To: drive systems design
Subject: kick-off, left drive wheel module for the round robot vacuum

Our robot vacuum needs a drive wheel module that turns one wheel, keeps it on the floor, and can be exchanged by an owner with a screwdriver. Two wheels steer the robot by their speed difference. This project covers the left one: 200,000 a year.

**Use**
- Wheel load: 8 to 14 N, depending on the robot's version. Standing on a flat floor, even the lightest must settle with its wheels fully up.
- Wheel travel: at least 25 mm, for sills and rug edges.
- Speed: at least 450 mm/s at 14.4 V, with 0.1 N m at the wheel.
- Torque: 0.35 N m for a few seconds, until the tyre slips.
- Rated input: 4.3 W at 14.4 V.
- Travel signal: steps of 0.5 mm or finer.
- The robot must know when the wheel hangs free. A broken lead must read as "hanging".
- Indoor dust, hair and grit; 500 hours of running.

**Fit**
- At most 150 x 95 x 90 mm with the wheel up, and 230 g.
- The pocket's outer wall is an arc of 151 mm radius, with a recess round the front screw.
- Two vertical 3 mm thread-forming screws, 123.9 mm apart in plan, driven from below. They must not fall out when loosened.
- Two locating posts, 5.5 mm across, 4.5 mm high and 15.1 mm apart.
- One six-contact socket for a 1.6 mm card edge, at 1.5 mm pitch. It carries everything electrical. The robot supplies motor power with a current limit, and 5 V; its signal inputs have pull-ups.

**Cost**
Aim for 6 dollars, assembled and tested.

**Making**
We are an appliance maker with moulding, presswork and assembly lines. Our usual suppliers cover machining, casting, forging, sheet metal, powder metal, springs, rubber, electronics and catalogue components.

## Design

## What the floor asks of the wheel

I choose a 72 mm tyre. One turn is 226 mm, so 450 mm/s means 119 rpm. The slip torque of 0.35 N m is 9.7 N at the tread, or 0.7 of the heaviest wheel load. Scuffing sideways can put a similar 10 N across the tyre, 36 mm below the axle. That side force, more than the weight, sizes the axle and bearings.

## A trailing arm that carries its own motor

A vertical slide could give the travel, but traction would push it sideways and grit would reach its guides. An arm needs one pin. Mine is 76 mm from pivot to axle and swings 25°, which moves the axle 32.8 mm vertically. A 50 mm arm would need 29° for the required 25 mm, but would leave only 10 mm between the pivot and the tyre guard, with no room for a motor there.

The motor could stay in the housing, but its drive would then have to pass through the pivot. I put it on the arm, only 20 mm from the pivot, where its 54 g hardly adds to the moving inertia. Five wires must flex instead.

The arm turns on a 4 mm steel pin in a tube 33.2 mm long. This length resists side load on the tyre.

## Six contacts and six dollars choose the motor

A brushless motor needs three phases. With 5 V, ground, a speed signal and a drop signal, that makes seven circuits; the socket has six. It also costs more. A brushed RS-365 motor needs two leads.

At 14.4 V it idles at 10,200 rpm and stalls at 18.5 mN m. Its rated point is 3 mN m at 0.3 A, which is the permitted 4.3 W.

## Four meshes to get past the tyre

The ratio is 49/13 × 49/16 × 34/18 × 35/12 = 63.6. At an assumed 70% efficiency:

- Running: 0.1 N m needs 2.2 mN m from the motor, which then turns at about 8,960 rpm. That gives about 530 mm/s.
- Rated: 3 mN m gives 0.13 N m at about 133 rpm.
- Slip: 0.35 N m needs 7.9 mN m and about 0.7 A.
- Stall: 0.82 N m.

Three meshes of about 4 to 1 would save a gear. With pinions of 13, 13 and 12 teeth and modules of 0.5, 0.5 and 0.7 their centres span at most 53.5 mm, while motor cup and tyre guard need 55.1 mm between motor and axle. More teeth or a coarser module would reach, but with bigger wheels and a bigger case. Four meshes span the actual 61.2 mm.

The last mesh carries 0.35 N m / 12.25 mm = 28.6 N, so the last two meshes have module 0.7 and the first two 0.5. The motor pinion is brass. The three compound gears are moulded in acetal, PA6 and acetal, and run on 2 mm hardened pins. The output gear is PA6-GF30, because it must grip a knurl. Its partner's 12 acetal teeth see 28.6 / (7.2 × 0.7 × 0.25) = 23 MPa at slip; acetal yields at about 65 MPa.

## An overhung wheel on two plain bushes

The case stands outboard of the wheel, so the wheel comes off inboard. Ball bearings would work, but at 133 rpm oil-filled sintered bronze does the job for less. The main bush reaches into the wheel, to within 3 mm of the tyre's mid-plane; a 3 mm tail bush sits in the gear cover.

At the 4 mm wheel seat, 10 N × 36 mm of side load and 14 N × 1.65 mm of weight bend the axle with 383 N mm, or 60 MPa. The square shoulder there may treble this to 180 MPa; 23MnB4, hardened to the usual 800 MPa, endures about 350 MPa in rotation.

The tail bush is pressed hardest: side load, weight and the last mesh put about 40 N on its 3 × 3.3 mm, or 4 MPa. At 0.02 m/s that makes 0.08 MPa m/s, where sintered bronze bears about 1.8.

A cold-headed steel ring spreads the drive from the axle into the ABS hub. The natural rubber tyre is stretched between two flanges and held by two keys.

## Pressing down without lifting the robot

A compression spring above the wheel has no room: guard and roof are 0.5 mm apart when the arm is up. A long extension spring fits under the roof, from a horn on the arm to a ribbed post near the rear wall. It has 0.7 mm wire, is 6.2 mm across and has 72 coils. It pulls 8.8 N with the wheel down and 12.2 N with it up. With levers of 35.6 and 39.6 mm about the pivot, that is 4.3 and 6.4 N at the tyre.

The arm's weight adds roughly 0.8 N. The total of about 7.2 N is nominally below 8 N, but a usual spring tolerance of 10% takes 0.6 N of the difference, so it isn't certain that the lightest robot settles at rest. Forward traction also pushes the arm down: at 0.1 N m, by 2.8 N × 25.2 / 75.2 = 0.9 N. The lightest robot can then float just off its stop.

## Knowing distance, and knowing the wheel hangs

At the wheel, 0.5 mm steps would take 453 marks a turn. On the motor's rear shaft an eight-pole magnet and one Hall latch give 8 × 63.6 = 509 steps, or 0.44 mm each.

A microswitch in the housing meets a striker on the arm. Its closed contact pulls the robot's input to ground while the wheel is up, so a broken lead reads as hanging. It opens 3.6° before the drop stop. The striker then lands on a ribbed bar, so the switch isn't the stop.

## Keeping hair out of the bearing

A rim on the arm reaches 3.2 mm into the hub and forms a labyrinth. Behind it a felt ring, squeezed by 0.6 mm, rubs on the hub. A guard covers the tyre's upper half.

## Shells that come out of simple moulds

At 200,000 a year, moulds pay. Die-cast zinc would make a stiffer gear case, but weighs almost six times as much for its volume; with 230 g allowed, I use PC-ABS. The housing and its cover are ABS. Walls are nominally 1.6 mm, with 1° draft outside and 0.6° on most ribs.

The housing parts from its cover at a stepped seam, held by three screws. Two slides in the cover's mould form the pin holes. Four screws close the gear case, and two pegs align its halves; one sits in a slot, so their spacing needn't be exact.

## One card, seven wires

A T-shaped card floats 0.3 mm each way and finds the robot's socket as the module goes home. Five wires run to the motor board in a slack loop near the pivot. A silicone bead on the card and an eyelet in the motor board keep bending off the solder. Two wires go to the switch through a small plug, with a service loop that lets the housing lift off.

## Building and opening it

1. Solder the card's wires to the motor board, and fit pinion, board and magnet to the motor. Press the bushes into the case halves, set in the gear pins, and screw the motor into the arm.
2. Load gears and axle, grease, and close the case. Add felt and washer, and press on the wheel.
3. Lay the arm in the cover and press in the pivot pin. Seat the card and hook the spring to the horn.
4. Plug in the switch and lower the housing with the arm held folded by 15°; otherwise the switch lever lands on the striker.
5. Drive the cover screws. With the arm dropped, draw the spring over its rear anchor from below.

The owner loosens two captive screws and pulls the module out. No plug is handled.

## Check against the brief

- **Size:** met, about 132 x 82 x 78 mm with the wheel up.
- **Mass:** met, 204 g.
- **Pocket, screws, posts:** met. The outer wall's radius is at most 150.2 mm; only the front screw's ear stands outside it, in the recess. The captive screws are 123.9 mm apart. The posts' sockets are 15.1 mm apart, 5 mm deep and at least 5.8 mm across.
- **Socket:** open. The 1.6 mm card's 9.6 mm tongue has room for six contacts at 1.5 mm pitch, but the card's six contacts are not drawn, and must be added.
- **Travel:** met, 32.8 mm.
- **Speed:** met by calculation, about 530 mm/s at 14.4 V. At 12 V it falls to about 430 mm/s.
- **Torque:** met by the motor, with 0.82 N m at stall against 0.35 N m, and by the gear teeth; the grip of the knurls is to be tested.
- **Input:** met, 4.3 W rated.
- **Wheel load:** 14 N is met by axle and bushes; the arm and its upper stop are to be tested. Settling at 8 N is not shown: the nominal sum leaves only about 0.8 N, so the spring's scatter and the pivot's friction are to be tested, and the spring's initial tension of 2.5 N lowered if they use that up; under forward drive the lightest robot may float.
- **Travel steps:** met by calculation, 0.44 mm; the Hall latch is not drawn.
- **Hanging signal:** met, including a broken lead.
- **Dust and 500 hours:** to be tested; brushes and felt are the doubts.
- **Cost:** not costed; suppliers' prices, assembly and testing must be added up against the 6 dollars before release. The brushed motor, moulded gears, sintered bushes and headed axle serve it.

Weak spots: a jammed wheel at stall puts about 53 MPa in the acetal teeth, so the robot's current limit must act. The drop stop should bear about 400 N against an estimated snap of 250 N; both need a test. Assembly and repair need the arm held folded.

design.py (build123d, millimetres) builds the pieces and their assembly, and ends with product, the parts list, where each made piece names the folder of its shop programs. Its other words: bodies: what moves as one, the first standing still; joins: how the copies of a body hold; joints: a tree, each at 0 in the pose drawn; stops: copies that meet at the end of a range; couples: gears, screws, belts and cables; followers: pushed along until they touch; springs: their two ends; cables: drawn only; order: each copy with the way it comes from, and how far; show: about six seconds of the product at work; stands: false if it is held, hung or bolted down; mounted: what a wall, door or bench holds; hosted: borne by the machine named in part_of; part_of: the larger machine; in_place: wound, tied or threaded where it sits; yearly: how many are made in a year; spec: the ratings, loads, sizes and flows of such a product; drives: what moves each axis. Part 1 of 3:

FILE: design.py
"""Left drive wheel module of a round robot vacuum.

Module frame: the origin lies on the arm's pivot, X runs rearward, Y inboard, Z up. The arm is drawn fully dropped.
"""
from functools import cache
from math import acos, asin, atan2, copysign, cos, degrees, dist, hypot, pi, radians, sin, sqrt, tan

from build123d import *


# All mouldings
WALL = 1.6
DRAFT, RIB_DRAFT = 1.0, 0.6
SLOPE = tan(radians(DRAFT))
RIB, EDGE_R = 1.2, 0.6
REVEAL = 0.4                            # the shadow groove along a seam
SEAT_LAND = 2.9                         # of a press seat, without draft, in each half of the mould
INWARD, OUTWARD, UP, DOWN = (0, 1, 0), (0, -1, 0), (0, 0, 1), (0, 0, -1)
FAR = 200                               # a cut that runs right through
TIP_UP, PIVOT_HEIGHT = 39.5, 9.5

# Thread-forming screws and their bosses
SCREW_D, SCREW_PILOT, SCREW_CLEAR, SCREW_BOSS, SCREW_SEAT = 2.3, 1.85, 2.6, 4.6, 5.3
COVER_SCREW_L, CASE_SCREW_L, SWITCH_SCREW_L, SWITCH_SCREW_FLANGE = 18, 14, 8, (7, 0.5)
MOUNT_D, MOUNT_SHANK, MOUNT_L, MOUNT_THREAD, MOUNT_PITCH, MOUNT_HEAD = 3, 2.2, 14.5, 7, 1.3, (5.2, 1.9)
MOUNT_LIP, MOUNT_LIP_T = 2.5, 1.3       # the screw cuts its way through this lip, and is then captive on its thin shank
MOUNT_BORE, EAR_BORE = 3.2, 3.8
KNURL = 0.05                            # a straight knurl is drawn plain, this much over its bore; its crests stand 0.15 higher

# Housing: the outer wall follows the robot's round body; plan sizes hold at the seam
BODY_CENTRE = (70, 116)
WALL_R, WALL_STEP, STEP_AT, STEP_ANGLE = 149.8, 1.4, (43.2, -30.7), 30
LEDGE_R, BOX_R = 134.5, 128
FRONT, REAR, INBOARD, BAY_REAR, BAY_SIDE, BOX_FRONT = -7.3, 117.1, 13.9, 31.5, 47.2, 42.2
BAY_CORNER, CORNER_R, ROOF_EDGE_R = 5.6, 0.8, 2.5
SKIRT, SEAM, BAY_ROOF, DECK, ROOF, LEDGE, BOX_ROOF = -2.3, 17.7, 35.2, 42, 45, 46.6, 49.3
BULGE_R, BULGE_BLEND, TYRE_ARCH_R, BOX_EDGE_R = 41.7, 8, 38, 1.3
DECK_FRONT_Y = 11
DECK_BEVEL = 1.9
LEDGE_EDGE = [(FRONT, 5.2), (20, -1), (20, -2.8), (28, -2.8), (BOX_FRONT, 7)]
COVER_REAR = 58.2
SEAM_CORNER = (-3, -8.8, 22.2)                              # x, y, z to which the cover's corner post rises
SEAM_STEPS, SEAM_STEP_X, SEAM_BAY = [(23.6, 23.8), (29.3, 25.2)], 6.8, 18.5
REAR_GAP_Y, REAR_GAP_Z = -8.4, 24
WINDOW_X, WINDOW_Z, WINDOW_R = (18.8, 32), (13.2, 26.6), 4.6
HATCH_X, HATCH_Y, HATCH_Z, HATCH_R = 5.7, -7.2, 33.4, 6     # open corner over the front cover screw
CHANNEL, CHANNEL_W, CHANNEL_Z = (54.9, -30.1), 6.2, 24.6
POCKET, POCKET_Z, POCKET_EDGE_R = [(64, -33.6), (75.8, -29.3), (78.8, -33.5)], 27, 3
NOTCH_X, NOTCH_Y, NOTCH_Z, NOTCH_R = 110, -19.8, 14.3, 3.2
REAR_MOUNT, REAR_BOSS_Z = (112.7, -23.7), 21
REAR_BOSS = [(NOTCH_X - 1, -28.2), (116.4, -26.1, 2.5), (116.4, NOTCH_Y + 1), (NOTCH_X - 1, NOTCH_Y + 1)]
DIMPLE, DIMPLE_D = (52.8, -3.1), 8
BAY_WINDOWS = [((12.3, 22.5), (18.1, 21.8)), ((10.9, 16.5), (26.4, 31.3)), ((25.3, 28.3), (19.3, 25.4))]
BAY_SLANT, BAY_SLANT_SIZE, BAY_SLANT_TURN = (17.9, 42), (4.6, 2.2), -42
SOCKETS, SOCKET_D, SOCKET_DEPTH = [(10.8, 39.9), (25.8, 41.6)], 6.6, 5      # take the chassis' locating posts
PEG, PEG_D, PEG_SEAT_D, PEG_SEAT_Z = (-4.4, 27.5), 2, 5.2, 33.8
CARD_POCKET_X, CARD_POCKET_Y, CARD_POCKET_Z = (-5.4, 3.4), (32.2, 45.2), 27.8
CORNER_SCREW, BAY_SCREW, WELL_Z, POST_FLOOR = (-3.8, -9.7), (10.8, 42.4), 10, 6
DROP_STOP_Y, DROP_STOP_Z, DROP_STOP_T, DROP_STOP_RIBS = (-1.6, 8.8), 33.6, 2, 4
FOLD_STOP_L, FOLD_STOP_Y = 16, (-11, -3)
CLIP_X, CLIP_Y, CLIP_Z, CLIP_LIP = BAY_WINDOWS[2][0], (22.8, 25.2), 29.2, 0.9       # holds the switch's lead under the rear window

# Housing cover
LUG_D, OUTER_LUG_Y, INNER_LUG_Y, LUG_RIBS, LUG_TOE, LUG_TOE_R = 8.4, -7.2, (26.4, 38.4), 3, (-3.4, -1.2), 2
PIN_D, PIN_L, PIN_START, PIN_KNURL_L, LUG_BORE = 4, 52.5, -14.4, 10, 4.05
EAR, EAR_D, EAR_H, EAR_ROOT = (-10.9, -15.7), 7.2, 6.2, [(-1.8, -14.4), (-6.5, -8.4)]
APRON_Y, APRON_Z = 23, 3.3
SHIELD_R, SHIELD_EDGE = 14.9, [(4.6, 21.6), (15, 17), (BAY_REAR, 9.8)]
HOOK_Y, HOOK_X, HOOK_Z, HOOK_TAB = (14.8, 20.4), -12, (6.3, 11.3, 16.3), 1.8
FENCE_X, FENCE_Z = (3, 24), 23          # parts the magnet from the well in which the switch's lead hangs
FENCE_SLOT = (39.2, 15.8)               # leads the wires past the screw post, beside and under its joint face
CARD_RIBS_Y, CARD_RIB_H = (36.6, 43.4), 2.5

# Arm
SWING = 25                              # from dropped to folded
AXLE, MOTOR = (72.7, -22), (19, 7.3)
BASE_Y, FLOOR_Y, FACE_Y = -3.6, -5.2, -24.7
FACE_R = 145.8                          # the gear cover's nose follows the housing's wall
CASE_SEAM = [(8, -9.3), (26, -15)]      # the seam ramps between these places along the folded arm
NOSE_R, GEAR_ROOM_R, AXLE_END_R = 14.6, 14.8, 15.8
CASE_BELLY = [((13.2, 0.3), 8.6), ((25, 12.6), 25), ((34.8, -20.2), -6), ((46.5, -2.5), 15), ((46.5, -26.3), -8)]
CREASE, CREASE_TURN, CREASE_R, FACET_ANGLE = (72.7, -20.6), -4, 3, 11
CASE_NOTCH, CASE_NOTCH_DEPTH = (48, -14.2), 3
CASE_SCREWS = [(30.8, -8.2), (55.9, -19.2), (81, -7.7), (61.4, 7.5)]
CASE_SEAT_Y, AXLE_HOLE_D = -22.3, 5.2
AXLE_PEG, NOSE_PEG = (57.4, -22.6), (7.6, 9.5)      # the first centres the tail bush; the second, in a slot, sets the cover's angle
PEG_WEB = (55.1, -21.5)                 # fills the corner between peg boss, screw boss and wall
CASE_PEG_D, CASE_PEG_H, CASE_PEG_PLAY, CASE_PEG_SLOT = 2, 2.4, 0.1, 0.3
TUBE_Y, TUBE_BORE, WEB_W = (-7, 26.2), 4.1, 3.6
CUP_D, CUP_RIM = (28.1, 31), (6, 18.5)
DISC_R, DISC_FLAT_R, DISC_RIM_Y, DISC_SUNK = 28, 25, 1.5, 1.2
GUARD_R, GUARD_Y, GUARD_ENDS, GUARD_CORNER_R = 39.6, 10.8, (-2, 166), 2
GUARD_RIBS, GUARD_RIB_Y = (70.5, 76.5, 82.5), -10.5
HORN_R, HORN_Y, HORN_EYE_D, FOLDED_EYE = 2.9, (-6.8, -4.6), 2.6, (-1.8, 39.7)
HORN_FOOT, HORN_THROAT = [(5.5, 12), (28, 18)], ((23.8, 31), -6)        # the throat clears the spring's coils
STRIKER_X, STRIKER_Y, STRIKER_Z, STRIKER_WALL = (12.3, 16.2), 7.6, 35.2, 2.3
STRIKER_STRUT = (28, (26, 20.7))        # leaves the striking face at this height, and meets the motor cup here

# Spring
SPRING_D, SPRING_WIRE = 6.2, 0.7
SPRING_COILS, SPRING_FREE, SPRING_INITIAL_TENSION = 72, 61, 2.5
ANCHOR_X, ANCHOR_Y, ANCHOR_Z, ANCHOR_W, ANCHOR_TOE = (103.4, 106.6), -18.3, 39.8, 2.6, 1.7

# Gear train, 63.6 to 1: module, pinion teeth, wheel teeth, profile shift
STAGES = [(0.5, 13, 49, 0.3), (0.5, 16, 49, 0.2), (0.7, 18, 34, 0), (0.7, 12, 35, 0.3)]
PRESSURE_ANGLE, BACKLASH = 20, 0.05
FIRST_GEAR_WAY, THIRD_GEAR_WAY = -1, 116
PINION_Y, PINION_BORE, PINION_LEAD_IN = (-7.4, -11.6), 2.3, 0.3
GEAR_Y = [(-8, -11, -15.5), (-11.6, -15.1, -20.2), (-19.9, -15.7, -7.8)]      # wheel's free face, pinion's root, pinion's end
OUTPUT_Y = (-7.6, -15)
GEAR_WEB, GEAR_RIM, GEAR_HUB_D, GEAR_COLLAR, GEAR_FLOAT, GEAR_LEAD_IN = 1.8, 1.4, 4.8, 0.2, 0.2, 0.3
GEAR_PIN_D, GEAR_PIN_L, GEAR_PIN_Y, GEAR_PIN_SEAT, GEAR_BORE = 2, 18, -4.5, 2.03, 2.15

# Axle and its bearings
JOURNAL_D, TAIL_D, RUNNING_PLAY, TAIL_PLAY = 5, 3, 0.05, 0.08
WHEEL_SEAT_D, WHEEL_SEAT_PRESS = 4, 0.02    # the knurl's mean; its hard crests cut their own splines in the soft hub ring
AXLE_COLLAR_D, AXLE_TAIL_Y, AXLE_SHOULDER_Y, END_FLOAT = 7, -22.9, 5.1, 0.15
MAIN_BUSH_D, MAIN_BUSH_END, BUSH_FLANGE, MAIN_BOSS_D = 8, 3.8, (10, 1.5), 12
TAIL_BUSH_D, TAIL_BUSH_Y, TAIL_BOSS_D, TAIL_BOSS_Y = 7, (-19.3, -22.6), 10.6, -20.3
# The bushes are pressed on to crush ribs, which yield and leave about 10 MPa in the bosses; the axle shuts each in against its shoulder.
BUSH_SEAT_PLAY, CRUSH, CRUSH_RIBS, CRUSH_RIB_W = 0.06, 0.09, 6, 0.4
WASHER = (5.3, 10, 1)
FELT, FELT_SQUEEZE = (MAIN_BOSS_D + 0.2, 21, 3), 0.6

# Wheel
TYRE_D, TYRE_Y, TYRE_CROWN, TYRE_STRETCH = 72, (-1.5, 15), 0.6, 1        # the diameter holds on the rim
LUGS, LUG_DEPTH, LUG_GAP, TREAD_RIB, WHEEL_TURN = 20, 1.9, (4.9, 5.9), 0.8, 13.5
HUB_FACE_Y, HUB_FACE_D, HUB_DISC, RIM_D = 15.3, 66.6, 1.7, 62.4
RIM_LIP_D, RIM_LIP_T, RIM_STEP = 64.6, 1.5, 0.6     # the tyre lies between this lip and the hub's face
HUB_BOSS_D, HUB_COLLAR_D, HUB_RIBS, HUB_RIB_H = 12.6, (16.6, 19.2), 6, 8
GATE_MARKS, GATE_MARK_R, GATE_MARK_TURN, GATE_MARK_D, GATE_D = 3, 25, 30, 4, 1.3
TYRE_KEYS, TYRE_KEY_D, FLANK_DRAFT = 2, 2.2, 0.1
RING_FLANGE = (10, 1.5)
RING_D, RING_EDGE = 7.4, 0.1            # the lead-in is on the axle, so that the ring keeps a flat face for the shoulder

# Motor of the RS-365 frame, its encoder and the boards
CAN_D, CAN_L = 27.7, 32.6
MOTOR_PILOT, MOTOR_REAR_BOSS, MOTOR_SHAFT_D, MOTOR_KNURL_D = (10, 2.2), (6.2, 2.2), 2.3, 2.36
MOTOR_HOLES, MOTOR_HOLE_DEPTH, MOTOR_SCREW_D, MOTOR_SCREW_L = 16, 4, 2.5, 5
MOTOR_TABS, MOTOR_TAB, MOTOR_TAB_HOLE = 21, (1.8, 0.4, 2), 2
MOTOR_POST_D, MOTOR_POST_H = 4, 1.3             # the board stands on the tabs' posts
BOARD_T, MOTOR_BOARD_D, MOTOR_BOARD_HOLE = 1.2, 27, 6.6
MAGNET_D, MAGNET_BORE, MAGNET_T, MAGNET_GAP = 14, MOTOR_SHAFT_D - 0.1, 2, 2.4       # the Hall latch stands in the gap
WIRE_D, SWITCH_WIRE_D, WIRE_HOLE = 0.9, 0.8, 0.8
EYELET_R, EYELET_TURN, EYELET_D, EYELET_RIM = 15.7, 168, 2.8, 1.5       # the wires are laced through the motor board, near the pivot
EYELET_NECK_R = 1
MOTOR_PADS_R, MOTOR_PAD_PITCH, MOTOR_WIRES = 10.9, 16, ("red", "black", "white", "grey", "green")
MOTOR_TABS_TURN = -72
WIRE_LOOP, WIRE_ARCH = (-3, 16.5, 16), 2.9      # the end of the slack loop ahead of the motor, and the wires' height over its board
CARD_T, CARD_X, CARD_Y, CARD_Z, CARD_FLOAT = 1.6, -1.3, 38.6, 15.3, 0.3
CARD_BODY, CARD_TONGUE, CARD_NICK, FINGER_PITCH = (13.2, 10.7), (9.6, 9.8), (1.2, 1.2, 8.9), 1.5
CIRCUITS, CARD_PAD_PITCH, CARD_PAD_ROWS = ("red", "black", "white", "brown", "grey", "green"), 2.1, (4.4, 2.2)
RELIEF_X, RELIEF_Y, RELIEF_H = (-6.5, -2.4), (3.4, 10), 1.5      # a bead that holds the motor's wires on the card
SWITCH_AT, SWITCH_SIZE, SWITCH_PITCH, SWITCH_PIN_D = (20.7, 4.4, 32.1), (6.5, 12.8, 5.8), 5.08, 0.9
SWITCH_HOLES, SWITCH_HOLE_D, SWITCH_HOLE_UP = 6.5, 2, 1.5
# The plunger stands 0.9 proud when free and switches at 0.5
PLUNGER_PRESSED, PLUNGER_Y, PLUNGER_W = 0.1, 7.4, 1.2
LEVER_HINGE_Y, LEVER_NOSE_Y, LEVER_W, LEVER_T, LEVER_SET = 9.8, -2.1, 2.4, 0.2, 12
LEVER_SWING = (-6, 19)
SWITCH_BOARD_Z, SWITCH_WING = (26.1, 40.3), (17.6, 33.2)
SOCKET_MOUTH, SOCKET_SIZE, PLUG_NOSE, PLUG_GRIP, PLUG_PITCH = (16.8, 29.7), (4, 2.9, 4.25), (3, 1.9, 3), 2, 1     # JST SH, two poles
PLUG_SQUEEZE = 0.02


# ---- Places that follow from the sizes

def polar(centre, radius, angle):
    return centre[0] + radius * cos(radians(angle)), centre[1] + radius * sin(radians(angle))


def heading(a, b):
    return degrees(atan2(b[1] - a[1], b[0] - a[0]))


def swung(point, angle):
    return polar((0, 0), hypot(*point), heading((0, 0), point) + angle)


def gear_places():
    """The five shafts, from the motor to the axle."""
    a1, a2, a3, a4 = (m * (pinion + wheel) / 2 for m, pinion, wheel, _ in STAGES)
    first, third = polar(MOTOR, a1, FIRST_GEAR_WAY), polar(AXLE, a4, THIRD_GEAR_WAY)
    span = dist(first, third)
    second = polar(first, a2, heading(first, third) - degrees(acos((a2 ** 2 + span ** 2 - a3 ** 2) / (2 * a2 * span))))
    return [MOTOR, first, second, third, AXLE]


def gear_turns():
    """How far each shaft is turned, so that a tooth faces a gap in every mesh."""
    turns = [0]
    for (_, pinion, wheel, _), a, b in zip(STAGES, SHAFTS, SHAFTS[1:]):
        way = heading(a, b)
        turns.append((way + 180 - (180 - (way - turns[-1]) * pinion) / wheel) % 360)
    return turns


SHAFTS = gear_places()
TURNS = gear_turns()
FOLDED_AXLE = swung(AXLE, SWING)
FOLDED = Plane((0, 0, 0), x_dir=(cos(radians(SWING)), 0, -sin(radians(SWING))), z_dir=(sin(radians(SWING)), 0, cos(radians(SWING))))
HORN_EYE = swung(FOLDED_EYE, -SWING)
MOTOR_SCREWS = [polar(MOTOR, MOTOR_HOLES / 2, angle) for angle in (-90, 90)]
CASE_SEAM_Y = CASE_SEAM[1][1]
CASE_PEGS = [AXLE_PEG, NOSE_PEG]
MOTOR_PADS = {name: EYELET_TURN + (k - 2) * MOTOR_PAD_PITCH for k, name in enumerate(MOTOR_WIRES)}
CARD_PADS = {name: ((k - 2.5) * CARD_PAD_PITCH, CARD_PAD_ROWS[0]) for k, name in enumerate(CIRCUITS)}
CARD_PADS["switch grey"] = (CARD_PADS["brown"][0], CARD_PAD_ROWS[1])
MOTOR_BOARD_Y = BASE_Y + CAN_L + MOTOR_POST_H
MAGNET_Y = MOTOR_BOARD_Y + BOARD_T + MAGNET_GAP
SWITCH_BOARD_X = SWITCH_AT[0] + SWITCH_SIZE[0]
LEVER_HINGE = (SWITCH_AT[0] - PLUNGER_PRESSED - LEVER_T / 2, LEVER_HINGE_Y)
SWITCH_SCREW = (SWITCH_BOARD_X + BOARD_T + SCREW_BOSS / 2 + 0.3, SWITCH_AT[1] + SWITCH_PITCH / 2)
HOOK_SEAT = polar(HORN_EYE, (HORN_EYE_D - SPRING_WIRE) / 2, -SWING / 2)
SPRING_FRONT = Vector(HOOK_SEAT[0], sum(HORN_Y) / 2, HOOK_SEAT[1])
SPRING_REAR = Vector(ANCHOR_X[1] + SPRING_WIRE / 2, ANCHOR_Y, ANCHOR_Z)
SPRING_L = round((SPRING_REAR - SPRING_FRONT).length, 1)
AXLE_COLLAR_Y = FLOOR_Y - BUSH_FLANGE[1] - END_FLOAT
AXLE_CONE_Y = TAIL_BUSH_Y[0] + 3 * END_FLOAT    # the cone shuts the tail bush in
RIM_END = HUB_FACE_Y - TYRE_Y[0] + 0.2
POSE = Location((0, 0, PIVOT_HEIGHT), (0, -TIP_UP, 0))


# ---- Sketches

def level(z):
    """Plan view: x is X, y is Y, the normal points up."""
    return Plane.XY.offset(z)


def side(y):
    """Side view: x is X, y is Z, the normal points outboard."""
    return Plane.XZ.offset(-y)


def across(at, y, way, turn=0):
    """The plane across a shaft that runs along Y, through the point at of the side view."""
    return Plane((at[0], y, at[1]), x_dir=(cos(radians(turn)), 0, sin(radians(turn))), z_dir=way)


def face_on(plane, edges):
    face = Face(Wire(edges))
    return plane * (face if face.normal_at().Z > 0 else -face)


def outline(plane, corners, inset=0):
    """A polygon through corners (x, y) or (x, y, radius), listed anticlockwise if it is set in."""
    points, joints = [Vector(*c[:2]) for c in corners], []
    for k, corner in enumerate(corners):
        a, b = (points[k] - points[k - 1]).normalized(), (points[(k + 1) % len(points)] - points[k]).normalized()
        bend, inward = atan2(a.cross(b).Z, a.dot(b)), Vector(-a.Y - b.Y, a.X + b.X).normalized()
        at = points[k] + inward * (inset / cos(bend / 2))
        radius = max(corner[2] - (inset if bend > 0 else -inset), 0) if len(corner) > 2 else 0
        reach = radius * tan(abs(bend) / 2)
        joints.append((at - a * reach, at + (b - a).normalized() * radius * (1 / cos(bend / 2) - 1), at + b * reach))
    edges = []
    for before, (start, middle, end) in zip(joints[-1:] + joints, joints):
        edges.append(Edge.make_line(before[2], start))
        if (end - start).length > 1e-6:
            edges.append(Edge.make_three_point_arc(start, middle, end))
    return face_on(plane, edges)


def rect(plane, xs, ys, radius=None, inset=0):
    (x0, x1), (y0, y1), r = sorted(xs), sorted(ys), (radius,) if radius else ()
    return outline(plane, [(x0, y0, *r), (x1, y0, *r), (x1, y1, *r), (x0, y1, *r)], inset)


def disc(plane, at, diameter):
    return face_on(plane, [Edge.make_circle(diameter / 2, Plane((*at, 0)))])


def belt(plane, circles, inset=0):
    """Lines and arcs laid anticlockwise round circles (centre, radius); a negative radius is a hollow, 0 a corner."""
    circles = [(centre, radius - inset) for centre, radius in circles]
    ways = [heading(a, b) + degrees(asin((ra - rb) / dist(a, b))) - 90 for (a, ra), (b, rb) in zip(circles, circles[1:] + circles[:1])]
    edges = []
    for k, (centre, radius) in enumerate(circles):
        start, end, (onward, onward_r) = ways[k - 1], ways[k], circles[(k + 1) % len(circles)]
        sweep = (end - start) % 360 if radius > 0 else -((start - end) % 360)
        if radius:
            edges.append(Edge.make_three_point_arc(*(polar(centre, radius, start + sweep * f) for f in (0, 0.5, 1))))
        edges.append(Edge.make_line(polar(centre, radius, end), polar(onward, onward_r, end)))
    return face_on(plane, edges)


def about(middle, width):
    return middle - width / 2, middle + width / 2


def drafted(sketch, amount, draft=DRAFT):
    """The sketch extruded along its normal, or against it, and narrowing as it goes."""
    pull = sketch.normal_at() * (1 if amount > 0 else -1)
    solid = Solid.extrude(sketch, pull * abs(amount))
    return solid.draft([f for f in solid.faces() if abs(f.normal_at().dot(pull)) < 0.5], Plane(sketch.center(), z_dir=pull), draft)


def boss(plane, at, diameter, root, draft=RIB_DRAFT):
    """A round boss or core that has this diameter at the plane, and widens toward its root."""
    foot = Plane(plane.from_local_coords((*at, 0)), x_dir=plane.x_dir, z_dir=plane.z_dir * (1 if root > 0 else -1))
    return Solid.make_cone(diameter / 2, diameter / 2 + abs(root) * tan(radians(draft)), abs(root), foot)


def brows(part, way):
    """The edges between a part's walls and the faces that look this way."""
    walls = [edge for face in part.faces() if abs(face.normal_at().dot(Vector(way))) < 0.2 for edge in face.edges()]
    return [edge for face in part.faces() if face.normal_at().dot(Vector(way)) > 0.7 for edge in face.edges() if edge in walls]


def lead_in(plane, at, diameter, depth):
    """The 45 degree chamfer at the mouth of a hole that starts on the plane."""
    return boss(plane.offset(depth), at, diameter, -depth, 45)


def pilot_hole(mouth, at, depth):
    """The cored hole for a thread-forming screw, with its lead-in."""
    floor = SCREW_PILOT - abs(depth) * tan(radians(RIB_DRAFT))
    return boss(mouth.offset(depth), at, floor, -depth).fuse(lead_in(mouth, at, SCREW_PILOT - 0.1, copysign(0.4, depth)))


def turned(corners):
    """A half section (radius, z), to be revolved about Z."""
    return outline(Plane.XZ, corners)


def teeth(z, module, count, shift):
    """An involute gear's outline, with a tooth on +x."""
    angle, pitch = radians(PRESSURE_ANGLE), module * count / 2
    base, tip, root = pitch * cos(angle), pitch + module * (1 + shift), pitch - module * (1.25 - shift)
    involute = lambda a: tan(a) - a
    half = lambda r: degrees((pi / 2 + 2 * shift * tan(angle)) / count - BACKLASH / (2 * pitch) + involute(angle) - involute(acos(min(base / r, 1))))
    foot, edges = root + module / 4, []
    low = max(base, foot)
    for k in range(count):
        at = lambda r, way, tooth=k: polar((0, 0), r, 360 * tooth / count + way * half(r))
        flank = (low, (low + tip) / 2, tip)
        edges += [Edge.make_three_point_arc(*(at(r, way) for r in flank)) for way in (-1, 1)]
        edges += [Edge.make_line(at(foot, way), at(low, way)) for way in (-1, 1) if low > foot]
        edges += [Edge.make_line(at(tip, -1), at(tip, 1)), Edge.make_three_point_arc(at(foot, 1), at(root, 0, k + 0.5), at(foot, -1, k + 1))]
    return face_on(level(z), edges)


# ---- Housing and cover

LOW, HIGH = -6, 56      # the skin is drawn between these levels
ROUND_SECTION = Plane((*BODY_CENTRE, 0), x_dir=(0, 1, 0), z_dir=(1, 0, 0))
ROUND_AXIS = Axis((*BODY_CENTRE, 0), (0, 0, 1))


def sunk(corners, floor, t=0):
    """What a step, channel or notch takes away from the top, down to its floor; t deeper on all sides."""
    return drafted(outline(level(HIGH + 1), corners, -t - (HIGH + 1 - floor) * SLOPE), floor - t - HIGH - 1)


def wall_section(radius, t):
    """Outer wall, roof, ledge and wheel box, from outside in toward the robot's centre."""
    wall = lambda z: radius - t - (z - SEAM) * SLOPE
    return outline(ROUND_SECTION, [(60, LOW), (wall(LOW), LOW), (wall(ROOF - t), ROOF - t, ROOF_EDGE_R - t), (LEDGE_R - t + 0.3, ROOF - t),
                                   (LEDGE_R - t, LEDGE - t), (BOX_R - t + 0.2, LEDGE - t), (BOX_R - t - 0.3, HIGH), (60, HIGH)])


def behind_step():
    """The plan of all that lies behind the slanting step in the outer wall."""
    outer, inner = (polar(STEP_AT, reach, 90 + STEP_ANGLE) for reach in (-20, 10))
    return [outer, (FAR, outer[1]), (FAR, inner[1]), inner]


def pocket_cut(t):
    """The wedge-shaped pocket in the outer wall, with its rounded upper edge."""
    a, b, c = (Vector(*p) for p in POCKET)
    along, back = (b - a).normalized(), (c - b).normalized()
    section = Plane(a - along * 8, x_dir=Vector(along.Y, -along.X), z_dir=-along)
    with BuildPart() as cut:
        extrude(outline(section, [(-t, POCKET_Z - t), (10, POCKET_Z - t), (10, ROOF + 1), (-5 - t, ROOF + 1), (-5 - t, ROOF - t + 0.2),
                                  (-t - (ROOF - POCKET_Z) * SLOPE, ROOF - t - 0.2, POCKET_EDGE_R - t), ]), amount=-30)
        add(sunk([tuple(p)[:2] for p in (b - back * 12 - along * 30, b + back * 12 - along * 30, b + back * 12, b - back * 12)], POCKET_Z - 1, t), mode=Mode.INTERSECT)
    return cut.part


@cache
def skin(t=0):
    """Housing and cover as one solid; with t = WALL, the room inside the housing."""
    with BuildPart() as body:
        revolve(wall_section(WALL_R, t), ROUND_AXIS)
        add(drafted(outline(level(LOW), behind_step(), t - (SEAM - LOW) * SLOPE), HIGH - LOW), mode=Mode.INTERSECT)
        revolve(wall_section(WALL_R - WALL_STEP, t), ROUND_AXIS)
        plan = [(FRONT, -60), (REAR, -60), (REAR, INBOARD, CORNER_R + 0.6), (BAY_REAR, INBOARD), (BAY_REAR, BAY_SIDE, BAY_CORNER), (FRONT, BAY_SIDE, CORNER_R)]
        add(drafted(outline(level(LOW), [c if not t or c[2:] == (BAY_CORNER,) else c[:2] for c in plan], t - (SEAM - LOW) * SLOPE), HIGH - LOW), mode=Mode.INTERSECT)
        # Roof of the wheel box, with the bulge over the tyre
        blend_z = BOX_ROOF + BULGE_BLEND
        span = 2 * sqrt((BULGE_R + BULGE_BLEND) ** 2 - (blend_z - FOLDED_AXLE[1]) ** 2) + 0.2
        front, rear = (((x, blend_z), BULGE_BLEND) for x in about(FOLDED_AXLE[0], span))
        sky = [((0, BOX_ROOF), 0), front, (FOLDED_AXLE, -BULGE_R), rear, ((FAR, BOX_ROOF), 0), ((FAR, 80), 0), ((0, 80), 0)]
        extrude(belt(side(60), sky, -t), amount=120, mode=Mode.SUBTRACT)
        # Steps down to the ledge, the deck and the roof of the motor bay
        add(sunk([(-30, -70), (BOX_FRONT, -70), (BOX_FRONT, 70), (-30, 70)], LEDGE, t), mode=Mode.SUBTRACT)
        box_foot = BOX_FRONT - (LEDGE - DECK) * SLOPE
        add(sunk([(-30, LEDGE_EDGE[0][1] + 5), *LEDGE_EDGE[1:-1], (box_foot, LEDGE_EDGE[-1][1]), (box_foot, 70), (-30, 70)], DECK, t), mode=Mode.SUBTRACT)
        add(sunk([(-30, DECK_FRONT_Y - 1.5), (BAY_REAR + 3, INBOARD + 0.1), (BAY_REAR + 3, 70), (-30, 70)], BAY_ROOF, t), mode=Mode.SUBTRACT)
        # Screw channel, pocket and rear notch
        x0, x1 = about(CHANNEL[0], CHANNEL_W)
        top = CHANNEL[1] + CHANNEL_W / 2
        add(sunk([(x0, -50), (x1, -50), (x1, top, CHANNEL_W / 2 - 0.1), (x0, top, CHANNEL_W / 2 - 0.1)], CHANNEL_Z, t), mode=Mode.SUBTRACT)
        add(pocket_cut(t), mode=Mode.SUBTRACT)
        add(sunk([(NOTCH_X, -50), (FAR, -50), (FAR, NOTCH_Y), (NOTCH_X, NOTCH_Y, NOTCH_R)], NOTCH_Z, t), mode=Mode.SUBTRACT)
        if not t:   # rounded edges on wheel box, motor bay and ledge
            at_level = lambda p, z: abs(p.Z - z) < 0.01
            fillet([edge for edge in brows(body.part, UP) if edge.center().Z > LEDGE + 1], BOX_EDGE_R)
            fillet([edge for edge in brows(body.part, UP) if at_level(p := edge.center(), BAY_ROOF) and p.Y > INBOARD + 1], EDGE_R)
            fillet([edge for edge in brows(body.part, UP) if at_level(p := edge.center(), LEDGE) and dist((p.X, p.Y), BODY_CENTRE) > LEDGE_R - 1], EDGE_R)
    return body.part


@cache
def cover_zone(t=0):
    """All that lies under the stepped seam, by t or more."""
    (y1, z1), (y2, z2) = ((y + t, z - t) for y, z in SEAM_STEPS)
    seam, corner, step_x = SEAM - t, [v - t for v in SEAM_CORNER], SEAM_STEP_X - t
    with BuildPart() as zone:
        add(drafted(rect(level(LOW - 9), (-30, COVER_REAR - t), (-60, 70), inset=(LOW - 9 - seam) * SLOPE), seam - LOW + 9))
        extrude(rect(level(seam), (-20, 40), (INBOARD - 3 + t, 60)), amount=SEAM_BAY - SEAM)
        add(drafted(rect(level(seam), (-20, corner[0]), (-30, corner[1])), corner[2] - seam))
        add(boss(level(corner[2]), CORNER_SCREW, SCREW_BOSS + 0.4, seam - corner[2]))
        add(drafted(rect(level(seam), (-20, step_x), (y1, 60)), z1 - seam))
        extrude(rect(level(z1), (-19, step_x - (z1 - seam) * SLOPE), (y2, 59)), amount=z2 - z1)
    return zone.part


def window_cut():
    """The oval window; its halves open toward the seam."""
    (x0, x1), (z0, z1) = WINDOW_X, WINDOW_Z
    corners = [(x0 + 0.2, z0, WINDOW_R - 0.4), (x1 - 0.2, z0, WINDOW_R - 0.4), (x1, SEAM), (x1 - 0.3, z1, WINDOW_R), (x0 + 0.3, z1, WINDOW_R), (x0, SEAM)]
    return Solid.extrude(outline(side(-15), corners), (0, -20, 0))


@cache
def housing_outside():
    """The housing as the mould's cavity forms it."""
    with BuildPart() as body:
        add(skin())
        add(sunk([(-30, -40), (HATCH_X, -40), (HATCH_X, HATCH_Y, HATCH_R), (-30, HATCH_Y)], HATCH_Z), mode=Mode.SUBTRACT)
        add(drafted(outline(level(NOTCH_Z), REAR_BOSS), REAR_BOSS_Z - NOTCH_Z))
        add(boss(level(NOTCH_Z - WALL + MOUNT_LIP_T), REAR_MOUNT, MOUNT_BORE, 12), mode=Mode.SUBTRACT)
        add(boss(level(BOX_ROOF - 0.5), DIMPLE, DIMPLE_D - 2, 0.6, 60), mode=Mode.SUBTRACT)
        # Roof of the motor bay: card pocket, sockets for the chassis' posts, seat round the cover's peg
        add(drafted(rect(level(BAY_ROOF), CARD_POCKET_X, CARD_POCKET_Y), CARD_POCKET_Z - BAY_ROOF), mode=Mode.SUBTRACT)
        for at in SOCKETS:
            add(boss(level(BAY_ROOF - SOCKET_DEPTH), at, SOCKET_D - 0.8, SOCKET_DEPTH, 4), mode=Mode.SUBTRACT)
            add(lead_in(level(BAY_ROOF), at, SOCKET_D - 0.2, -0.4), mode=Mode.SUBTRACT)
        y0, y1 = about(PEG[1], PEG_SEAT_D)
        x1 = PEG[0] + PEG_SEAT_D / 2
        extrude(outline(level(PEG_SEAT_Z), [(-20, y0), (x1, y0, 2.5), (x1, y1, 2.5), (-20, y1)]), amount=2, mode=Mode.SUBTRACT)
        # The slot through which the toe of the spring's anchor is moulded
        add(anchor_slot(), mode=Mode.SUBTRACT)
        # The wire clip's toe and lip are moulded through the rear window
        for rear, floor in ((CLIP_X[1], CLIP_Z + CLIP_LIP), (CLIP_X[1] - CLIP_LIP - 0.1, CLIP_Z)):
            add(drafted(rect(level(BAY_ROOF), (CLIP_X[0], rear), BAY_WINDOWS[2][1]), floor - BAY_ROOF, RIB_DRAFT), mode=Mode.SUBTRACT)
    return body.part


def anchor_slot():
    return drafted(rect(level(ROOF + 0.5), (ANCHOR_X[1] - 0.05, ANCHOR_X[1] + ANCHOR_TOE + 0.2), about(ANCHOR_Y, ANCHOR_W + 1.2)), ANCHOR_Z - 0.6 - ROOF - 0.5, RIB_DRAFT)


def hanging(corners, bottom, draft=RIB_DRAFT):
    """A rib or post that hangs from the roof, with this plan at its lower end."""
    return drafted(outline(level(HIGH), corners, (bottom - HIGH) * tan(radians(draft))), bottom - HIGH, draft)


def box_plan(xs, ys):
    return [(xs[0], ys[0]), (xs[1], ys[0]), (xs[1], ys[1]), (xs[0], ys[1])]


def housing_room():
    """The room in the housing, less its bosses, ribs and seats"""
    card_floor = CARD_Z + CARD_BODY[1] + CARD_FLOAT
    board_x, board_y = (SWITCH_BOARD_X - 0.1, SWITCH_BOARD_X + BOARD_T + 0.1), about(SWITCH_AT[1], SWITCH_SIZE[1] + 0.2)
    over_switch = SWITCH_AT[2] + SWITCH_SIZE[2] / 2 + 0.3
    with BuildPart() as room:
        add(skin(WALL))
        add(boss(level(NOTCH_Z - WALL), REAR_MOUNT, MOUNT_HEAD[0] + 0.4, LOW - NOTCH_Z + WALL, DRAFT))
        # The deck's inside corner is bevelled where the spring swings past it
        (x0, edge), (x1, _) = LEDGE_EDGE[2:4]
        y, z = edge - WALL - 0.3, DECK - WALL - 0.3
        extrude(outline(Plane.YZ.offset(x0 - 4), [(y, z), (y + DECK_BEVEL, z), (y, z + DECK_BEVEL)]), amount=x1 - x0 + 6)
        with BuildPart(mode=Mode.SUBTRACT):
            # Bosses of the three cover screws and of the peg
            add(boss(level(SEAM_CORNER[2]), CORNER_SCREW, SCREW_BOSS, HATCH_Z - SEAM_CORNER[2] + 0.1))
            add(drafted(rect(level(HATCH_Z), (-20, CORNER_SCREW[0]), about(CORNER_SCREW[1], SCREW_BOSS)), SEAM_CORNER[2] - HATCH_Z, RIB_DRAFT))
            add(boss(level(SEAM), CHANNEL, CHANNEL_W - 0.2, CHANNEL_Z - SEAM))
            add(boss(level(SEAM_BAY), BAY_SCREW, SCREW_BOSS, BAY_ROOF - SEAM_BAY))
            add(hanging(box_plan(about(BAY_SCREW[0], RIB), (BAY_SCREW[1], BAY_SIDE)), SEAM_BAY))
            add(boss(level(SEAM_STEPS[0][1]), PEG, SCREW_BOSS, BAY_ROOF - SEAM_STEPS[0][1]))
            add(boss(level(PEG_SEAT_Z - WALL), PEG, PEG_SEAT_D + 2 * RIB, 4))
            # Walls of the card pocket and of the sockets
            add(hanging(box_plan((FRONT, CARD_POCKET_X[1] + RIB), (CARD_POCKET_Y[0] - RIB, BAY_SIDE)), card_floor))
            for at in SOCKETS:
                add(boss(level(BAY_ROOF - SOCKET_DEPTH - WALL), at, SOCKET_D + 2 * RIB, SOCKET_DEPTH + WALL, 4))
            # Fold stop: a pad in the bulge, which takes the tyre guard
            with BuildPart():
                extrude(rect(level(BOX_ROOF - WALL), about(FOLDED_AXLE[0], FOLD_STOP_L), FOLD_STOP_Y), amount=HIGH - BOX_ROOF)
                extrude(disc(side(0), FOLDED_AXLE, 2 * GUARD_R), amount=20, mode=Mode.SUBTRACT)
            # Drop stop: a bar that takes the striker, with ribs back to the switch board's seat
            add(hanging(box_plan((STRIKER_X[1], STRIKER_X[1] + DROP_STOP_T), (DROP_STOP_Y[0], INBOARD)), DROP_STOP_Z))
            for k in range(DROP_STOP_RIBS):
                y = DROP_STOP_Y[0] + k * (DROP_STOP_Y[1] - DROP_STOP_Y[0] - WALL) / (DROP_STOP_RIBS - 1)
                add(hanging(box_plan((STRIKER_X[1] + 1, board_x[0]), (y, y + WALL)), over_switch))
                if y + WALL < LEVER_HINGE_Y - 1.5:     # short of the lever's hinge, a rib backs the bar's whole height
                    add(hanging(box_plan((STRIKER_X[1] + 1, SWITCH_AT[0] - 0.5), (y, y + WALL)), DROP_STOP_Z))
            # Slotted seat of the switch board, with its screw boss
            add(hanging(box_plan((board_x[0] - RIB, board_x[1] + RIB), (board_y[0] - 0.9, INBOARD)), over_switch))
            add(boss(level(SWITCH_BOARD_Z[0]), SWITCH_SCREW, SCREW_BOSS, HIGH - SWITCH_BOARD_Z[0]))
            add(drafted(rect(level(SWITCH_BOARD_Z[0] - 1), board_x, board_y, inset=-0.13), SWITCH_BOARD_Z[1] - SWITCH_BOARD_Z[0] + 1.1, RIB_DRAFT), mode=Mode.SUBTRACT)
            # Wire clip: a post with a toe
            add(hanging(box_plan((CLIP_X[0] - RIB, CLIP_X[0] + 0.1), CLIP_Y), CLIP_Z - RIB))
            extrude(rect(level(CLIP_Z - RIB), (CLIP_X[0], CLIP_X[1] - 0.1), CLIP_Y), amount=RIB + CLIP_LIP)
            # The spring's anchor: a post with a toe, and two ribs to the rear wall
            (x0, x1), (y0, y1), ribs = ANCHOR_X, about(ANCHOR_Y, ANCHOR_W), about(ANCHOR_Y, 2 * ANCHOR_W)
            add(hanging(box_plan((x0, x1), (y0, y1)), ANCHOR_Z - 2))
            for xs, ys in ((ANCHOR_X, ribs), *(((x0, REAR), about(y, RIB)) for y in ribs)):
                add(hanging(box_plan(xs, ys), ANCHOR_Z + 1))
            extrude(rect(level(ANCHOR_Z - 2), (x1 - 1, x1 + ANCHOR_TOE), about(ANCHOR_Y, ANCHOR_W - 0.2)), amount=1.4)
    return room.part


@cache
def make_housing():
    with BuildPart() as housing:
        add(housing_outside())
        add(housing_room(), mode=Mode.SUBTRACT)
        add(cover_zone(), mode=Mode.SUBTRACT)
        split(bisect_by=level(SKIRT), keep=Keep.TOP)
        add(window_cut(), mode=Mode.SUBTRACT)
        # The gap in the rear wall and the arch in the inboard wall let the wheel in
        add(drafted(rect(level(LOW), (STEP_AT[0] - 4, FAR), (REAR_GAP_Y - 0.3, 40)), REAR_GAP_Z - LOW), mode=Mode.SUBTRACT)
        extrude(disc(side(INBOARD - WALL - 0.7), FOLDED_AXLE, 2 * TYRE_ARCH_R), amount=-5, mode=Mode.SUBTRACT)
        # Windows in the roof of the motor bay, and the slot for the card's tongue
        for xs, ys in BAY_WINDOWS[:2]:
            extrude(rect(level(BAY_ROOF), xs, ys), amount=-WALL, mode=Mode.SUBTRACT)
        with BuildSketch(level(BAY_ROOF)):
            with Locations(BAY_SLANT):
                Rectangle(*BAY_SLANT_SIZE, rotation=BAY_SLANT_TURN)
        extrude(amount=-WALL, mode=Mode.SUBTRACT)
        extrude(rect(level(CARD_POCKET_Z), about(CARD_X, CARD_T), about(CARD_Y, CARD_TONGUE[0]), inset=-CARD_FLOAT), amount=-3, mode=Mode.SUBTRACT)
        # Holes for screws and peg
        for at, top in ((CORNER_SCREW, HATCH_Z), (CHANNEL, CHANNEL_Z)):
            add(boss(level(top), at, SCREW_CLEAR, SEAM - top), mode=Mode.SUBTRACT)
        add(boss(level(PEG_SEAT_Z), PEG, PEG_D + 0.1, SEAM - PEG_SEAT_Z), mode=Mode.SUBTRACT)
        extrude(disc(level(NOTCH_Z), REAR_MOUNT, MOUNT_LIP), amount=-WALL, mode=Mode.SUBTRACT)
        add(lead_in(level(NOTCH_Z - WALL), REAR_MOUNT, MOUNT_LIP, 0.3), mode=Mode.SUBTRACT)
        add(pilot_hole(level(SEAM_BAY), BAY_SCREW, WELL_Z + COVER_SCREW_L + 1 - SEAM_BAY), mode=Mode.SUBTRACT)
        add(pilot_hole(level(SWITCH_BOARD_Z[0]), SWITCH_SCREW, DECK - WALL - SWITCH_BOARD_Z[0]), mode=Mode.SUBTRACT)
    return housing.part


def shield_section(y, t):
    """Side view of the tray under the motor; with t = WALL, of the room in it."""
    radius = SHIELD_R + WALL - t
    bottom, top = MOTOR[1] - radius, WALL + t
    start = (MOTOR[0] - sqrt(radius ** 2 - (MOTOR[1] - top) ** 2), top)
    return face_on(side(y), [Edge.make_three_point_arc(start, polar(MOTOR, radius, 235), (MOTOR[0], bottom)),
                             *Wire.make_polygon([(MOTOR[0], bottom), (BAY_REAR + t, bottom), (BAY_REAR + t, top), start], close=False).edges()])


def shield_room():
    with BuildPart() as room:
        extrude(shield_section(0, WALL), amount=-BAY_SIDE)
        add(drafted(rect(level(2 * WALL), (-20, 50), (-20, INNER_LUG_Y[1] - WALL)), -20), mode=Mode.INTERSECT)
    return room.part


def apron_section(y, thickness):
    """Side view of the cover's floor beside the tray, which steps up over the pivot; with no thickness, of all below it."""
    under = [(-20, APRON_Z), (1.2, APRON_Z), (3.4, 0), (40, 0)]
    over = [(40, thickness), (3.4 + thickness / 2, thickness), (1.2 + thickness / 2, APRON_Z + thickness), (-20, APRON_Z + thickness)] if thickness else [(40, -20), (-20, -20)]
    return outline(side(y), under + over)


def well_cut():
    return boss(level(WELL_Z), BAY_SCREW, SCREW_SEAT - 0.3, -WELL_Z - 1, DRAFT)


def post_core():
    """The rear screw post is cored from below, up to its screw's hole."""
    return boss(level(POST_FLOOR), CHANNEL, SCREW_PILOT + 0.15, LOW - POST_FLOOR)


def pin_holes():
    """The pivot pin slips through both lugs, until its knurl bites into the inboard one."""
    (y0, y1), bore, mouth = INNER_LUG_Y, LUG_BORE / 2, PIN_D / 2 + 0.3
    outboard = [(0, OUTER_LUG_Y), (bore, OUTER_LUG_Y), (bore, PIN_START + 0.6), (mouth, PIN_START + 0.6), (mouth + 0.4, -50), (0, -50)]
    inboard = [(0, y0), (bore, y0), (bore, y1 - 0.3), (mouth, y1), (mouth + 0.3, 65), (0, 65)]
    return [Solid.revolve(outline(Plane.XY, section), 360, Axis.Y) for section in (outboard, inboard)]


def within_cover(t):
    """All that lies t or more behind the faces of the cover's walls."""
    top, lean, y1 = SEAM_STEPS[1][1] + 1, tan(radians(RIB_DRAFT)), INNER_LUG_Y[1]
    inner = lambda radius: outline(ROUND_SECTION, [(60, LOW), (radius - t + (LOW - SEAM) * lean, LOW), (radius - t + (top - SEAM) * lean, top), (60, top)])
    with BuildPart() as room:
        revolve(inner(WALL_R), ROUND_AXIS)
        add(drafted(outline(level(top), behind_step(), t), LOW - top, RIB_DRAFT), mode=Mode.INTERSECT)
        revolve(inner(WALL_R - WALL_STEP), ROUND_AXIS)
        plan = [(FRONT, -60), (FAR, -60), (FAR, y1), (BAY_REAR, y1), (BAY_REAR, BAY_SIDE, BAY_CORNER), (FRONT, BAY_SIDE)]
        add(drafted(outline(level(top), plan, t - (top - SEAM) * lean), LOW - top, RIB_DRAFT), mode=Mode.INTERSECT)
    return room.part


def fence():
    """The front and outboard walls of the well for the switch's lead, which enters by a slot"""
    (x0, x1), (y0, y1), (slot_y, slot_z) = FENCE_X, (INNER_LUG_Y[1] - WALL + 0.1, INNER_LUG_Y[1] + 0.2), FENCE_SLOT
    rear, side_wall = BAY_REAR - WALL / 2, BAY_SIDE - WALL / 2
    with BuildPart() as walls:
        add(drafted(outline(level(WALL / 2), [(x0, y0), (rear, y0), (rear, y1), (x0 + WALL, y1), (x0 + WALL, side_wall), (x0, side_wall)]), FENCE_Z - WALL / 2, RIB_DRAFT))
        extrude(rect(level(SEAM_BAY - 1), (x1, FAR), (0, FAR)), amount=FENCE_Z, mode=Mode.SUBTRACT)
        add(drafted(rect(level(FENCE_Z), about(x0, 2 * WALL + 1), about(slot_y, SWITCH_WIRE_D + 0.3)), slot_z - FENCE_Z, RIB_DRAFT), mode=Mode.SUBTRACT)
        # A web to the screw well
        add(drafted(rect(level(WALL / 2), about(BAY_SCREW[0], 3.6), (y1 - 1, y1 + 1.5)), WELL_Z + WALL / 2, RIB_DRAFT))
    return walls.part

@cache
def make_housing_cover():
    (y0, y1), lug_r = INNER_LUG_Y, LUG_D / 2
    with BuildPart() as room:
        add(within_cover(WALL))
        with BuildPart(mode=Mode.SUBTRACT):
            # Floor, screw posts, peg post, and the two ribs that carry the card
            extrude(apron_section(y1 - WALL, WALL), amount=-12)
            extrude(rect(level(APRON_Z), (-20, 0), (y0, y1)), amount=WALL)
            add(boss(level(SEAM_CORNER[2]), CORNER_SCREW, SCREW_BOSS, LOW - SEAM_CORNER[2]))
            add(boss(level(SEAM), CHANNEL, CHANNEL_W - 0.6, LOW - SEAM))
            add(boss(level(WELL_Z + WALL), BAY_SCREW, SCREW_SEAT + 2 * RIB - 0.3, -WELL_Z - WALL, DRAFT))
            add(boss(level(SEAM_BAY), BAY_SCREW, SCREW_BOSS + 0.2, WELL_Z - SEAM_BAY))
            add(drafted(rect(level(WELL_Z), about(BAY_SCREW[0], 3.6), (BAY_SCREW[1], BAY_SIDE)), SEAM_BAY - WELL_Z, RIB_DRAFT))
            add(drafted(rect(level(APRON_Z), (-20, PEG[0] + 1.4), (y0, PEG[1] + 1.4)), SEAM_STEPS[0][1] - APRON_Z, RIB_DRAFT))
            for y in CARD_RIBS_Y:
                add(drafted(rect(level(APRON_Z), (-20, CARD_X + 2.6), about(y, RIB + 0.2)), CARD_Z + CARD_RIB_H - APRON_Z, RIB_DRAFT))
            extrude(rect(level(CARD_Z - CARD_FLOAT), about(CARD_X, CARD_T + 2 * CARD_FLOAT), about(CARD_Y, CARD_BODY[0])), amount=3, mode=Mode.SUBTRACT)
    with BuildPart() as cover:
        add(skin())
        add(cover_zone(), mode=Mode.INTERSECT)
        add(room.part, mode=Mode.SUBTRACT)
        # Shadow groove along the seam
        with BuildPart(mode=Mode.SUBTRACT):
            extrude(rect(level(LOW), (-15, 65), (-45, 55)), amount=BAY_ROOF)
            add(cover_zone(REVEAL), mode=Mode.SUBTRACT)
            add(within_cover(REVEAL + 0.1), mode=Mode.SUBTRACT)
        # Lower edges
        split(bisect_by=level(SKIRT), keep=Keep.TOP)
        extrude(rect(level(0), (-20, 0), (-40, 60)), amount=-5, mode=Mode.SUBTRACT)
        extrude(apron_section(APRON_Y, 0), amount=-40, mode=Mode.SUBTRACT)
        # Tray under the motor
        with BuildPart():
            extrude(shield_section(0, 0), amount=-BAY_SIDE)
            add(drafted(outline(level(WALL), [(0, y0), (SHIELD_EDGE[0][0], y0), *SHIELD_EDGE, (BAY_REAR, y1), (0, y1)]), -20), mode=Mode.INTERSECT)
            add(shield_room(), mode=Mode.SUBTRACT)
        add(fence())
        # Pivot lugs; the inboard one has three ribs
        with BuildPart():
            extrude(belt(side(OUTER_LUG_Y), [((0, 0), lug_r), ((LUG_TOE[0] - LUG_TOE_R - 0.1, 1), 0), (LUG_TOE, LUG_TOE_R)]), amount=12)
            extrude(rect(side(OUTER_LUG_Y), (FRONT, 0), (0, lug_r)), amount=12)
            add(skin(), mode=Mode.INTERSECT)
        with BuildPart():
            extrude(belt(side(y0), [((0, 0), lug_r), ((0, lug_r + 0.1), 0), ((-lug_r - 0.1, lug_r + 0.1), 0)]), amount=y0 - y1)
            add(drafted(rect(level(APRON_Z + 1), (-20, 20), (y0, y1)), -12, RIB_DRAFT), mode=Mode.INTERSECT)
        for k in range(LUG_RIBS):
            y = y0 + k * (y1 - y0 - WALL) / (LUG_RIBS - 1)
            with BuildPart():
                extrude(outline(side(y), [(FRONT + 0.3, APRON_Z + 1), (FRONT + 0.4, -0.8, 2), (-2, -3.6), (-2, APRON_Z + 1)]), amount=-WALL)
                add(drafted(rect(level(APRON_Z + 1), (-20, 20), (y, y + WALL)), -12, RIB_DRAFT), mode=Mode.INTERSECT)
        # Ear of the front mounting screw
        add(drafted(belt(level(0), [(EAR, EAR_D / 2), (EAR_ROOT[0], 0), (EAR_ROOT[1], 0)]), EAR_H))
        extrude(disc(level(0), EAR, MOUNT_LIP), amount=EAR_H, mode=Mode.SUBTRACT)
        add([lead_in(level(0), EAR, MOUNT_LIP, 0.3), boss(level(MOUNT_LIP_T), EAR, EAR_BORE, EAR_H)], mode=Mode.SUBTRACT)
        # Hook on the front wall: two gussets, a shelf and a tab
        for y in (HOOK_Y[0], HOOK_Y[1] - RIB):
            extrude(outline(side(y), [(FRONT + 0.5, HOOK_Z[0] - 0.7), (FRONT + 0.5, HOOK_Z[1]), (HOOK_X, HOOK_Z[1])]), amount=-RIB)
        extrude(rect(level(HOOK_Z[1]), (HOOK_X, FRONT + 0.5), HOOK_Y), amount=WALL)
        # Under the hook the wall's draft turns round
        extrude(outline(side(HOOK_Y[0]), [(FRONT - 0.32, 0), (FRONT + 0.5, 0), (FRONT + 0.5, HOOK_Z[1]), (FRONT - 0.45, HOOK_Z[1])]), amount=HOOK_Y[0] - HOOK_Y[1])
        add(drafted(rect(level(HOOK_Z[1] + WALL), (HOOK_X, HOOK_X + HOOK_TAB), HOOK_Y), HOOK_Z[2] - HOOK_Z[1] - WALL, 3))
        # Peg that locates the housing
        add(boss(level(SEAM_STEPS[0][1] + 3), PEG, PEG_D - 0.2, -3.5, 2))
        # Window and holes
        add(window_cut(), mode=Mode.SUBTRACT)
        add(pin_holes(), mode=Mode.SUBTRACT)
        add(well_cut(), mode=Mode.SUBTRACT)
        add(boss(level(WELL_Z), BAY_SCREW, SCREW_CLEAR - 0.1, SEAM_BAY - WELL_Z), mode=Mode.SUBTRACT)
        add(pilot_hole(level(SEAM_CORNER[2]), CORNER_SCREW, POST_FLOOR - SEAM_CORNER[2] + 3), mode=Mode.SUBTRACT)
        add([pilot_hole(level(SEAM), CHANNEL, POST_FLOOR - SEAM), post_core()], mode=Mode.SUBTRACT)
    return cover.part


# ---- Arm

def case_outline(y, inset):
    return belt(side(y), [(MOTOR, NOSE_R), *CASE_BELLY, (AXLE, AXLE_END_R), (SHAFTS[3], GEAR_ROOM_R), (SHAFTS[1], GEAR_ROOM_R)], inset)


@cache
def case(t=0):
    """Both halves of the gear case as one solid; with t = WALL, the room inside the gear cover."""
    with BuildPart() as body:
        add(drafted(case_outline(FLOOR_Y, t - (FLOOR_Y - CASE_SEAM_Y) * SLOPE), FLOOR_Y - FACE_Y - t))
        extrude(disc(FOLDED, BODY_CENTRE, 2 * (FACE_R - t)), amount=60, both=True, mode=Mode.INTERSECT)
        facet = side(FACE_Y + t).location * Location((*CREASE, 0), (0, 0, CREASE_TURN)) * Location((0, 0, 0), (FACET_ANGLE, 0, 0))
        with BuildPart(mode=Mode.SUBTRACT):
            extrude(rect(Plane(facet), (-40, 30), (-30, 0)), amount=10)
        if not t:
            rim = brows(body.part, OUTWARD)
            fillet({edge for face in body.faces() if face.normal_at().Y < -0.7 for edge in face.edges() if edge not in rim}, CREASE_R)
            fillet(brows(body.part, OUTWARD), EDGE_R)
    return body.part


def beyond_seam(t=0):
    """All that lies outboard of the gear case's seam, by t or more."""
    (x0, y0), (x1, y1) = ((x, y - t) for x, y in CASE_SEAM)
    return Solid.extrude(outline(FOLDED.offset(-100), [(-100, y0), (x0, y0), (x1, y1), (FAR, y1), (FAR, -60), (-100, -60)]), FOLDED.z_dir * FAR)


def seam_at(point):
    return CASE_SEAM[0][1] if swung(point, SWING)[0] < CASE_SEAM[0][0] else CASE_SEAM_Y


def gear_ends(k):
    """Where the bosses of a compound gear's pin end: on the arm body, and on the gear cover."""
    free, _, end = GEAR_Y[k]
    collar = free + (GEAR_COLLAR if free > end else -GEAR_COLLAR)
    return max(collar, end) + GEAR_FLOAT, min(collar, end) - GEAR_FLOAT


def bush_seat(mouth, diameter, depth):
    """The seat of a bush, with its crush ribs and its lead-in."""
    with BuildPart() as seat:
        with BuildSketch(mouth):
            with Locations(AXLE):
                Circle((diameter + BUSH_SEAT_PLAY) / 2)
                with PolarLocations(diameter / 2, CRUSH_RIBS):
                    Rectangle(1, CRUSH_RIB_W, mode=Mode.SUBTRACT)
                Circle((diameter - CRUSH) / 2)
        extrude(amount=depth)
        add(lead_in(mouth, AXLE, diameter - 0.2, copysign(0.4, depth)))
    return seat.part


def horn_outline(y):
    return belt(side(y), [(HORN_EYE, HORN_R), (HORN_FOOT[0], 0), (HORN_FOOT[1], 0), HORN_THROAT])


def sector(y, radius, inset=0):
    """The part of a disc round the axle that the tyre guard covers."""
    start, end = GUARD_ENDS
    apex = polar(AXLE, inset, (start + end) / 2)
    rim = [polar(apex, radius, angle) for angle in (start, (start + end) / 2, end)]
    return face_on(side(y), [Edge.make_three_point_arc(*rim), Edge.make_line(rim[2], apex), Edge.make_line(apex, rim[0])])


def base_outline(y, inset=0):
    return case_outline(y, (CASE_SEAM_Y - FLOOR_Y) * SLOPE + inset)


def round_axle(section):
    """A half section (radius, Y), turned about the axle."""
    plane = across(AXLE, 0, INWARD)
    return Solid.revolve(plane * turned(section), 360, Axis(plane.origin, plane.z_dir))


def disc_dish():
    """Beside gear case and guard, the dust disc lies back and has a bevelled edge."""
    face, edge = FLOOR_Y + DISC_SUNK, BASE_Y + DISC_SUNK
    with BuildPart() as dish:
        add(round_axle([(0, FLOOR_Y - 1), (DISC_R + 1, FLOOR_Y - 1), (DISC_R + 1, edge), (DISC_R, edge), (DISC_FLAT_R, face), (0, face)]))
        for plan in (base_outline(FLOOR_Y - 2), sector(FLOOR_Y - 2, GUARD_R)):
            extrude(plan, amount=-10, mode=Mode.SUBTRACT)
    return dish.part


def dust_disc():
    """Its rim reaches into the hub."""
    floor = BASE_Y + DISC_SUNK
    with BuildPart() as part:
        add(round_axle([(0, FLOOR_Y), (DISC_R, FLOOR_Y), (DISC_R, floor), (DISC_R - 0.1, DISC_RIM_Y), (DISC_R - WALL + 0.2, DISC_RIM_Y),
                        (DISC_R - WALL + 0.1, floor + 1), (DISC_FLAT_R - 0.5, floor), (0, floor)]))
        add(disc_dish(), mode=Mode.SUBTRACT)
        with BuildPart(mode=Mode.SUBTRACT):
            for plan in (base_outline(BASE_Y, WALL), sector(BASE_Y, GUARD_R, WALL)):
                extrude(plan, amount=-2 * DISC_SUNK)
            extrude(disc(side(BASE_Y), AXLE, 2 * DISC_FLAT_R - 2), amount=-2 * DISC_SUNK, mode=Mode.INTERSECT)
    return part.part


def tyre_guard():
    lean = (GUARD_Y - BASE_Y) * tan(radians(RIB_DRAFT))
    with BuildPart() as plate:
        extrude(sector(FLOOR_Y, GUARD_R), amount=-WALL)
        fillet(plate.edges().filter_by(GeomType.CIRCLE).sort_by(Axis.Y)[0], EDGE_R)
    with BuildPart() as guard:
        add(round_axle([(GUARD_R - WALL - lean, BASE_Y), (GUARD_R, BASE_Y), (GUARD_R - lean, GUARD_Y), (GUARD_R - WALL, GUARD_Y)]))
        add(drafted(sector(BASE_Y, GUARD_R + 5), BASE_Y - GUARD_Y - 1), mode=Mode.INTERSECT)
        fillet([edge for edge in guard.edges().group_by(Axis.Y)[-1] if edge.length < 2 * WALL], GUARD_CORNER_R)
        add(plate.part)
    return guard.part
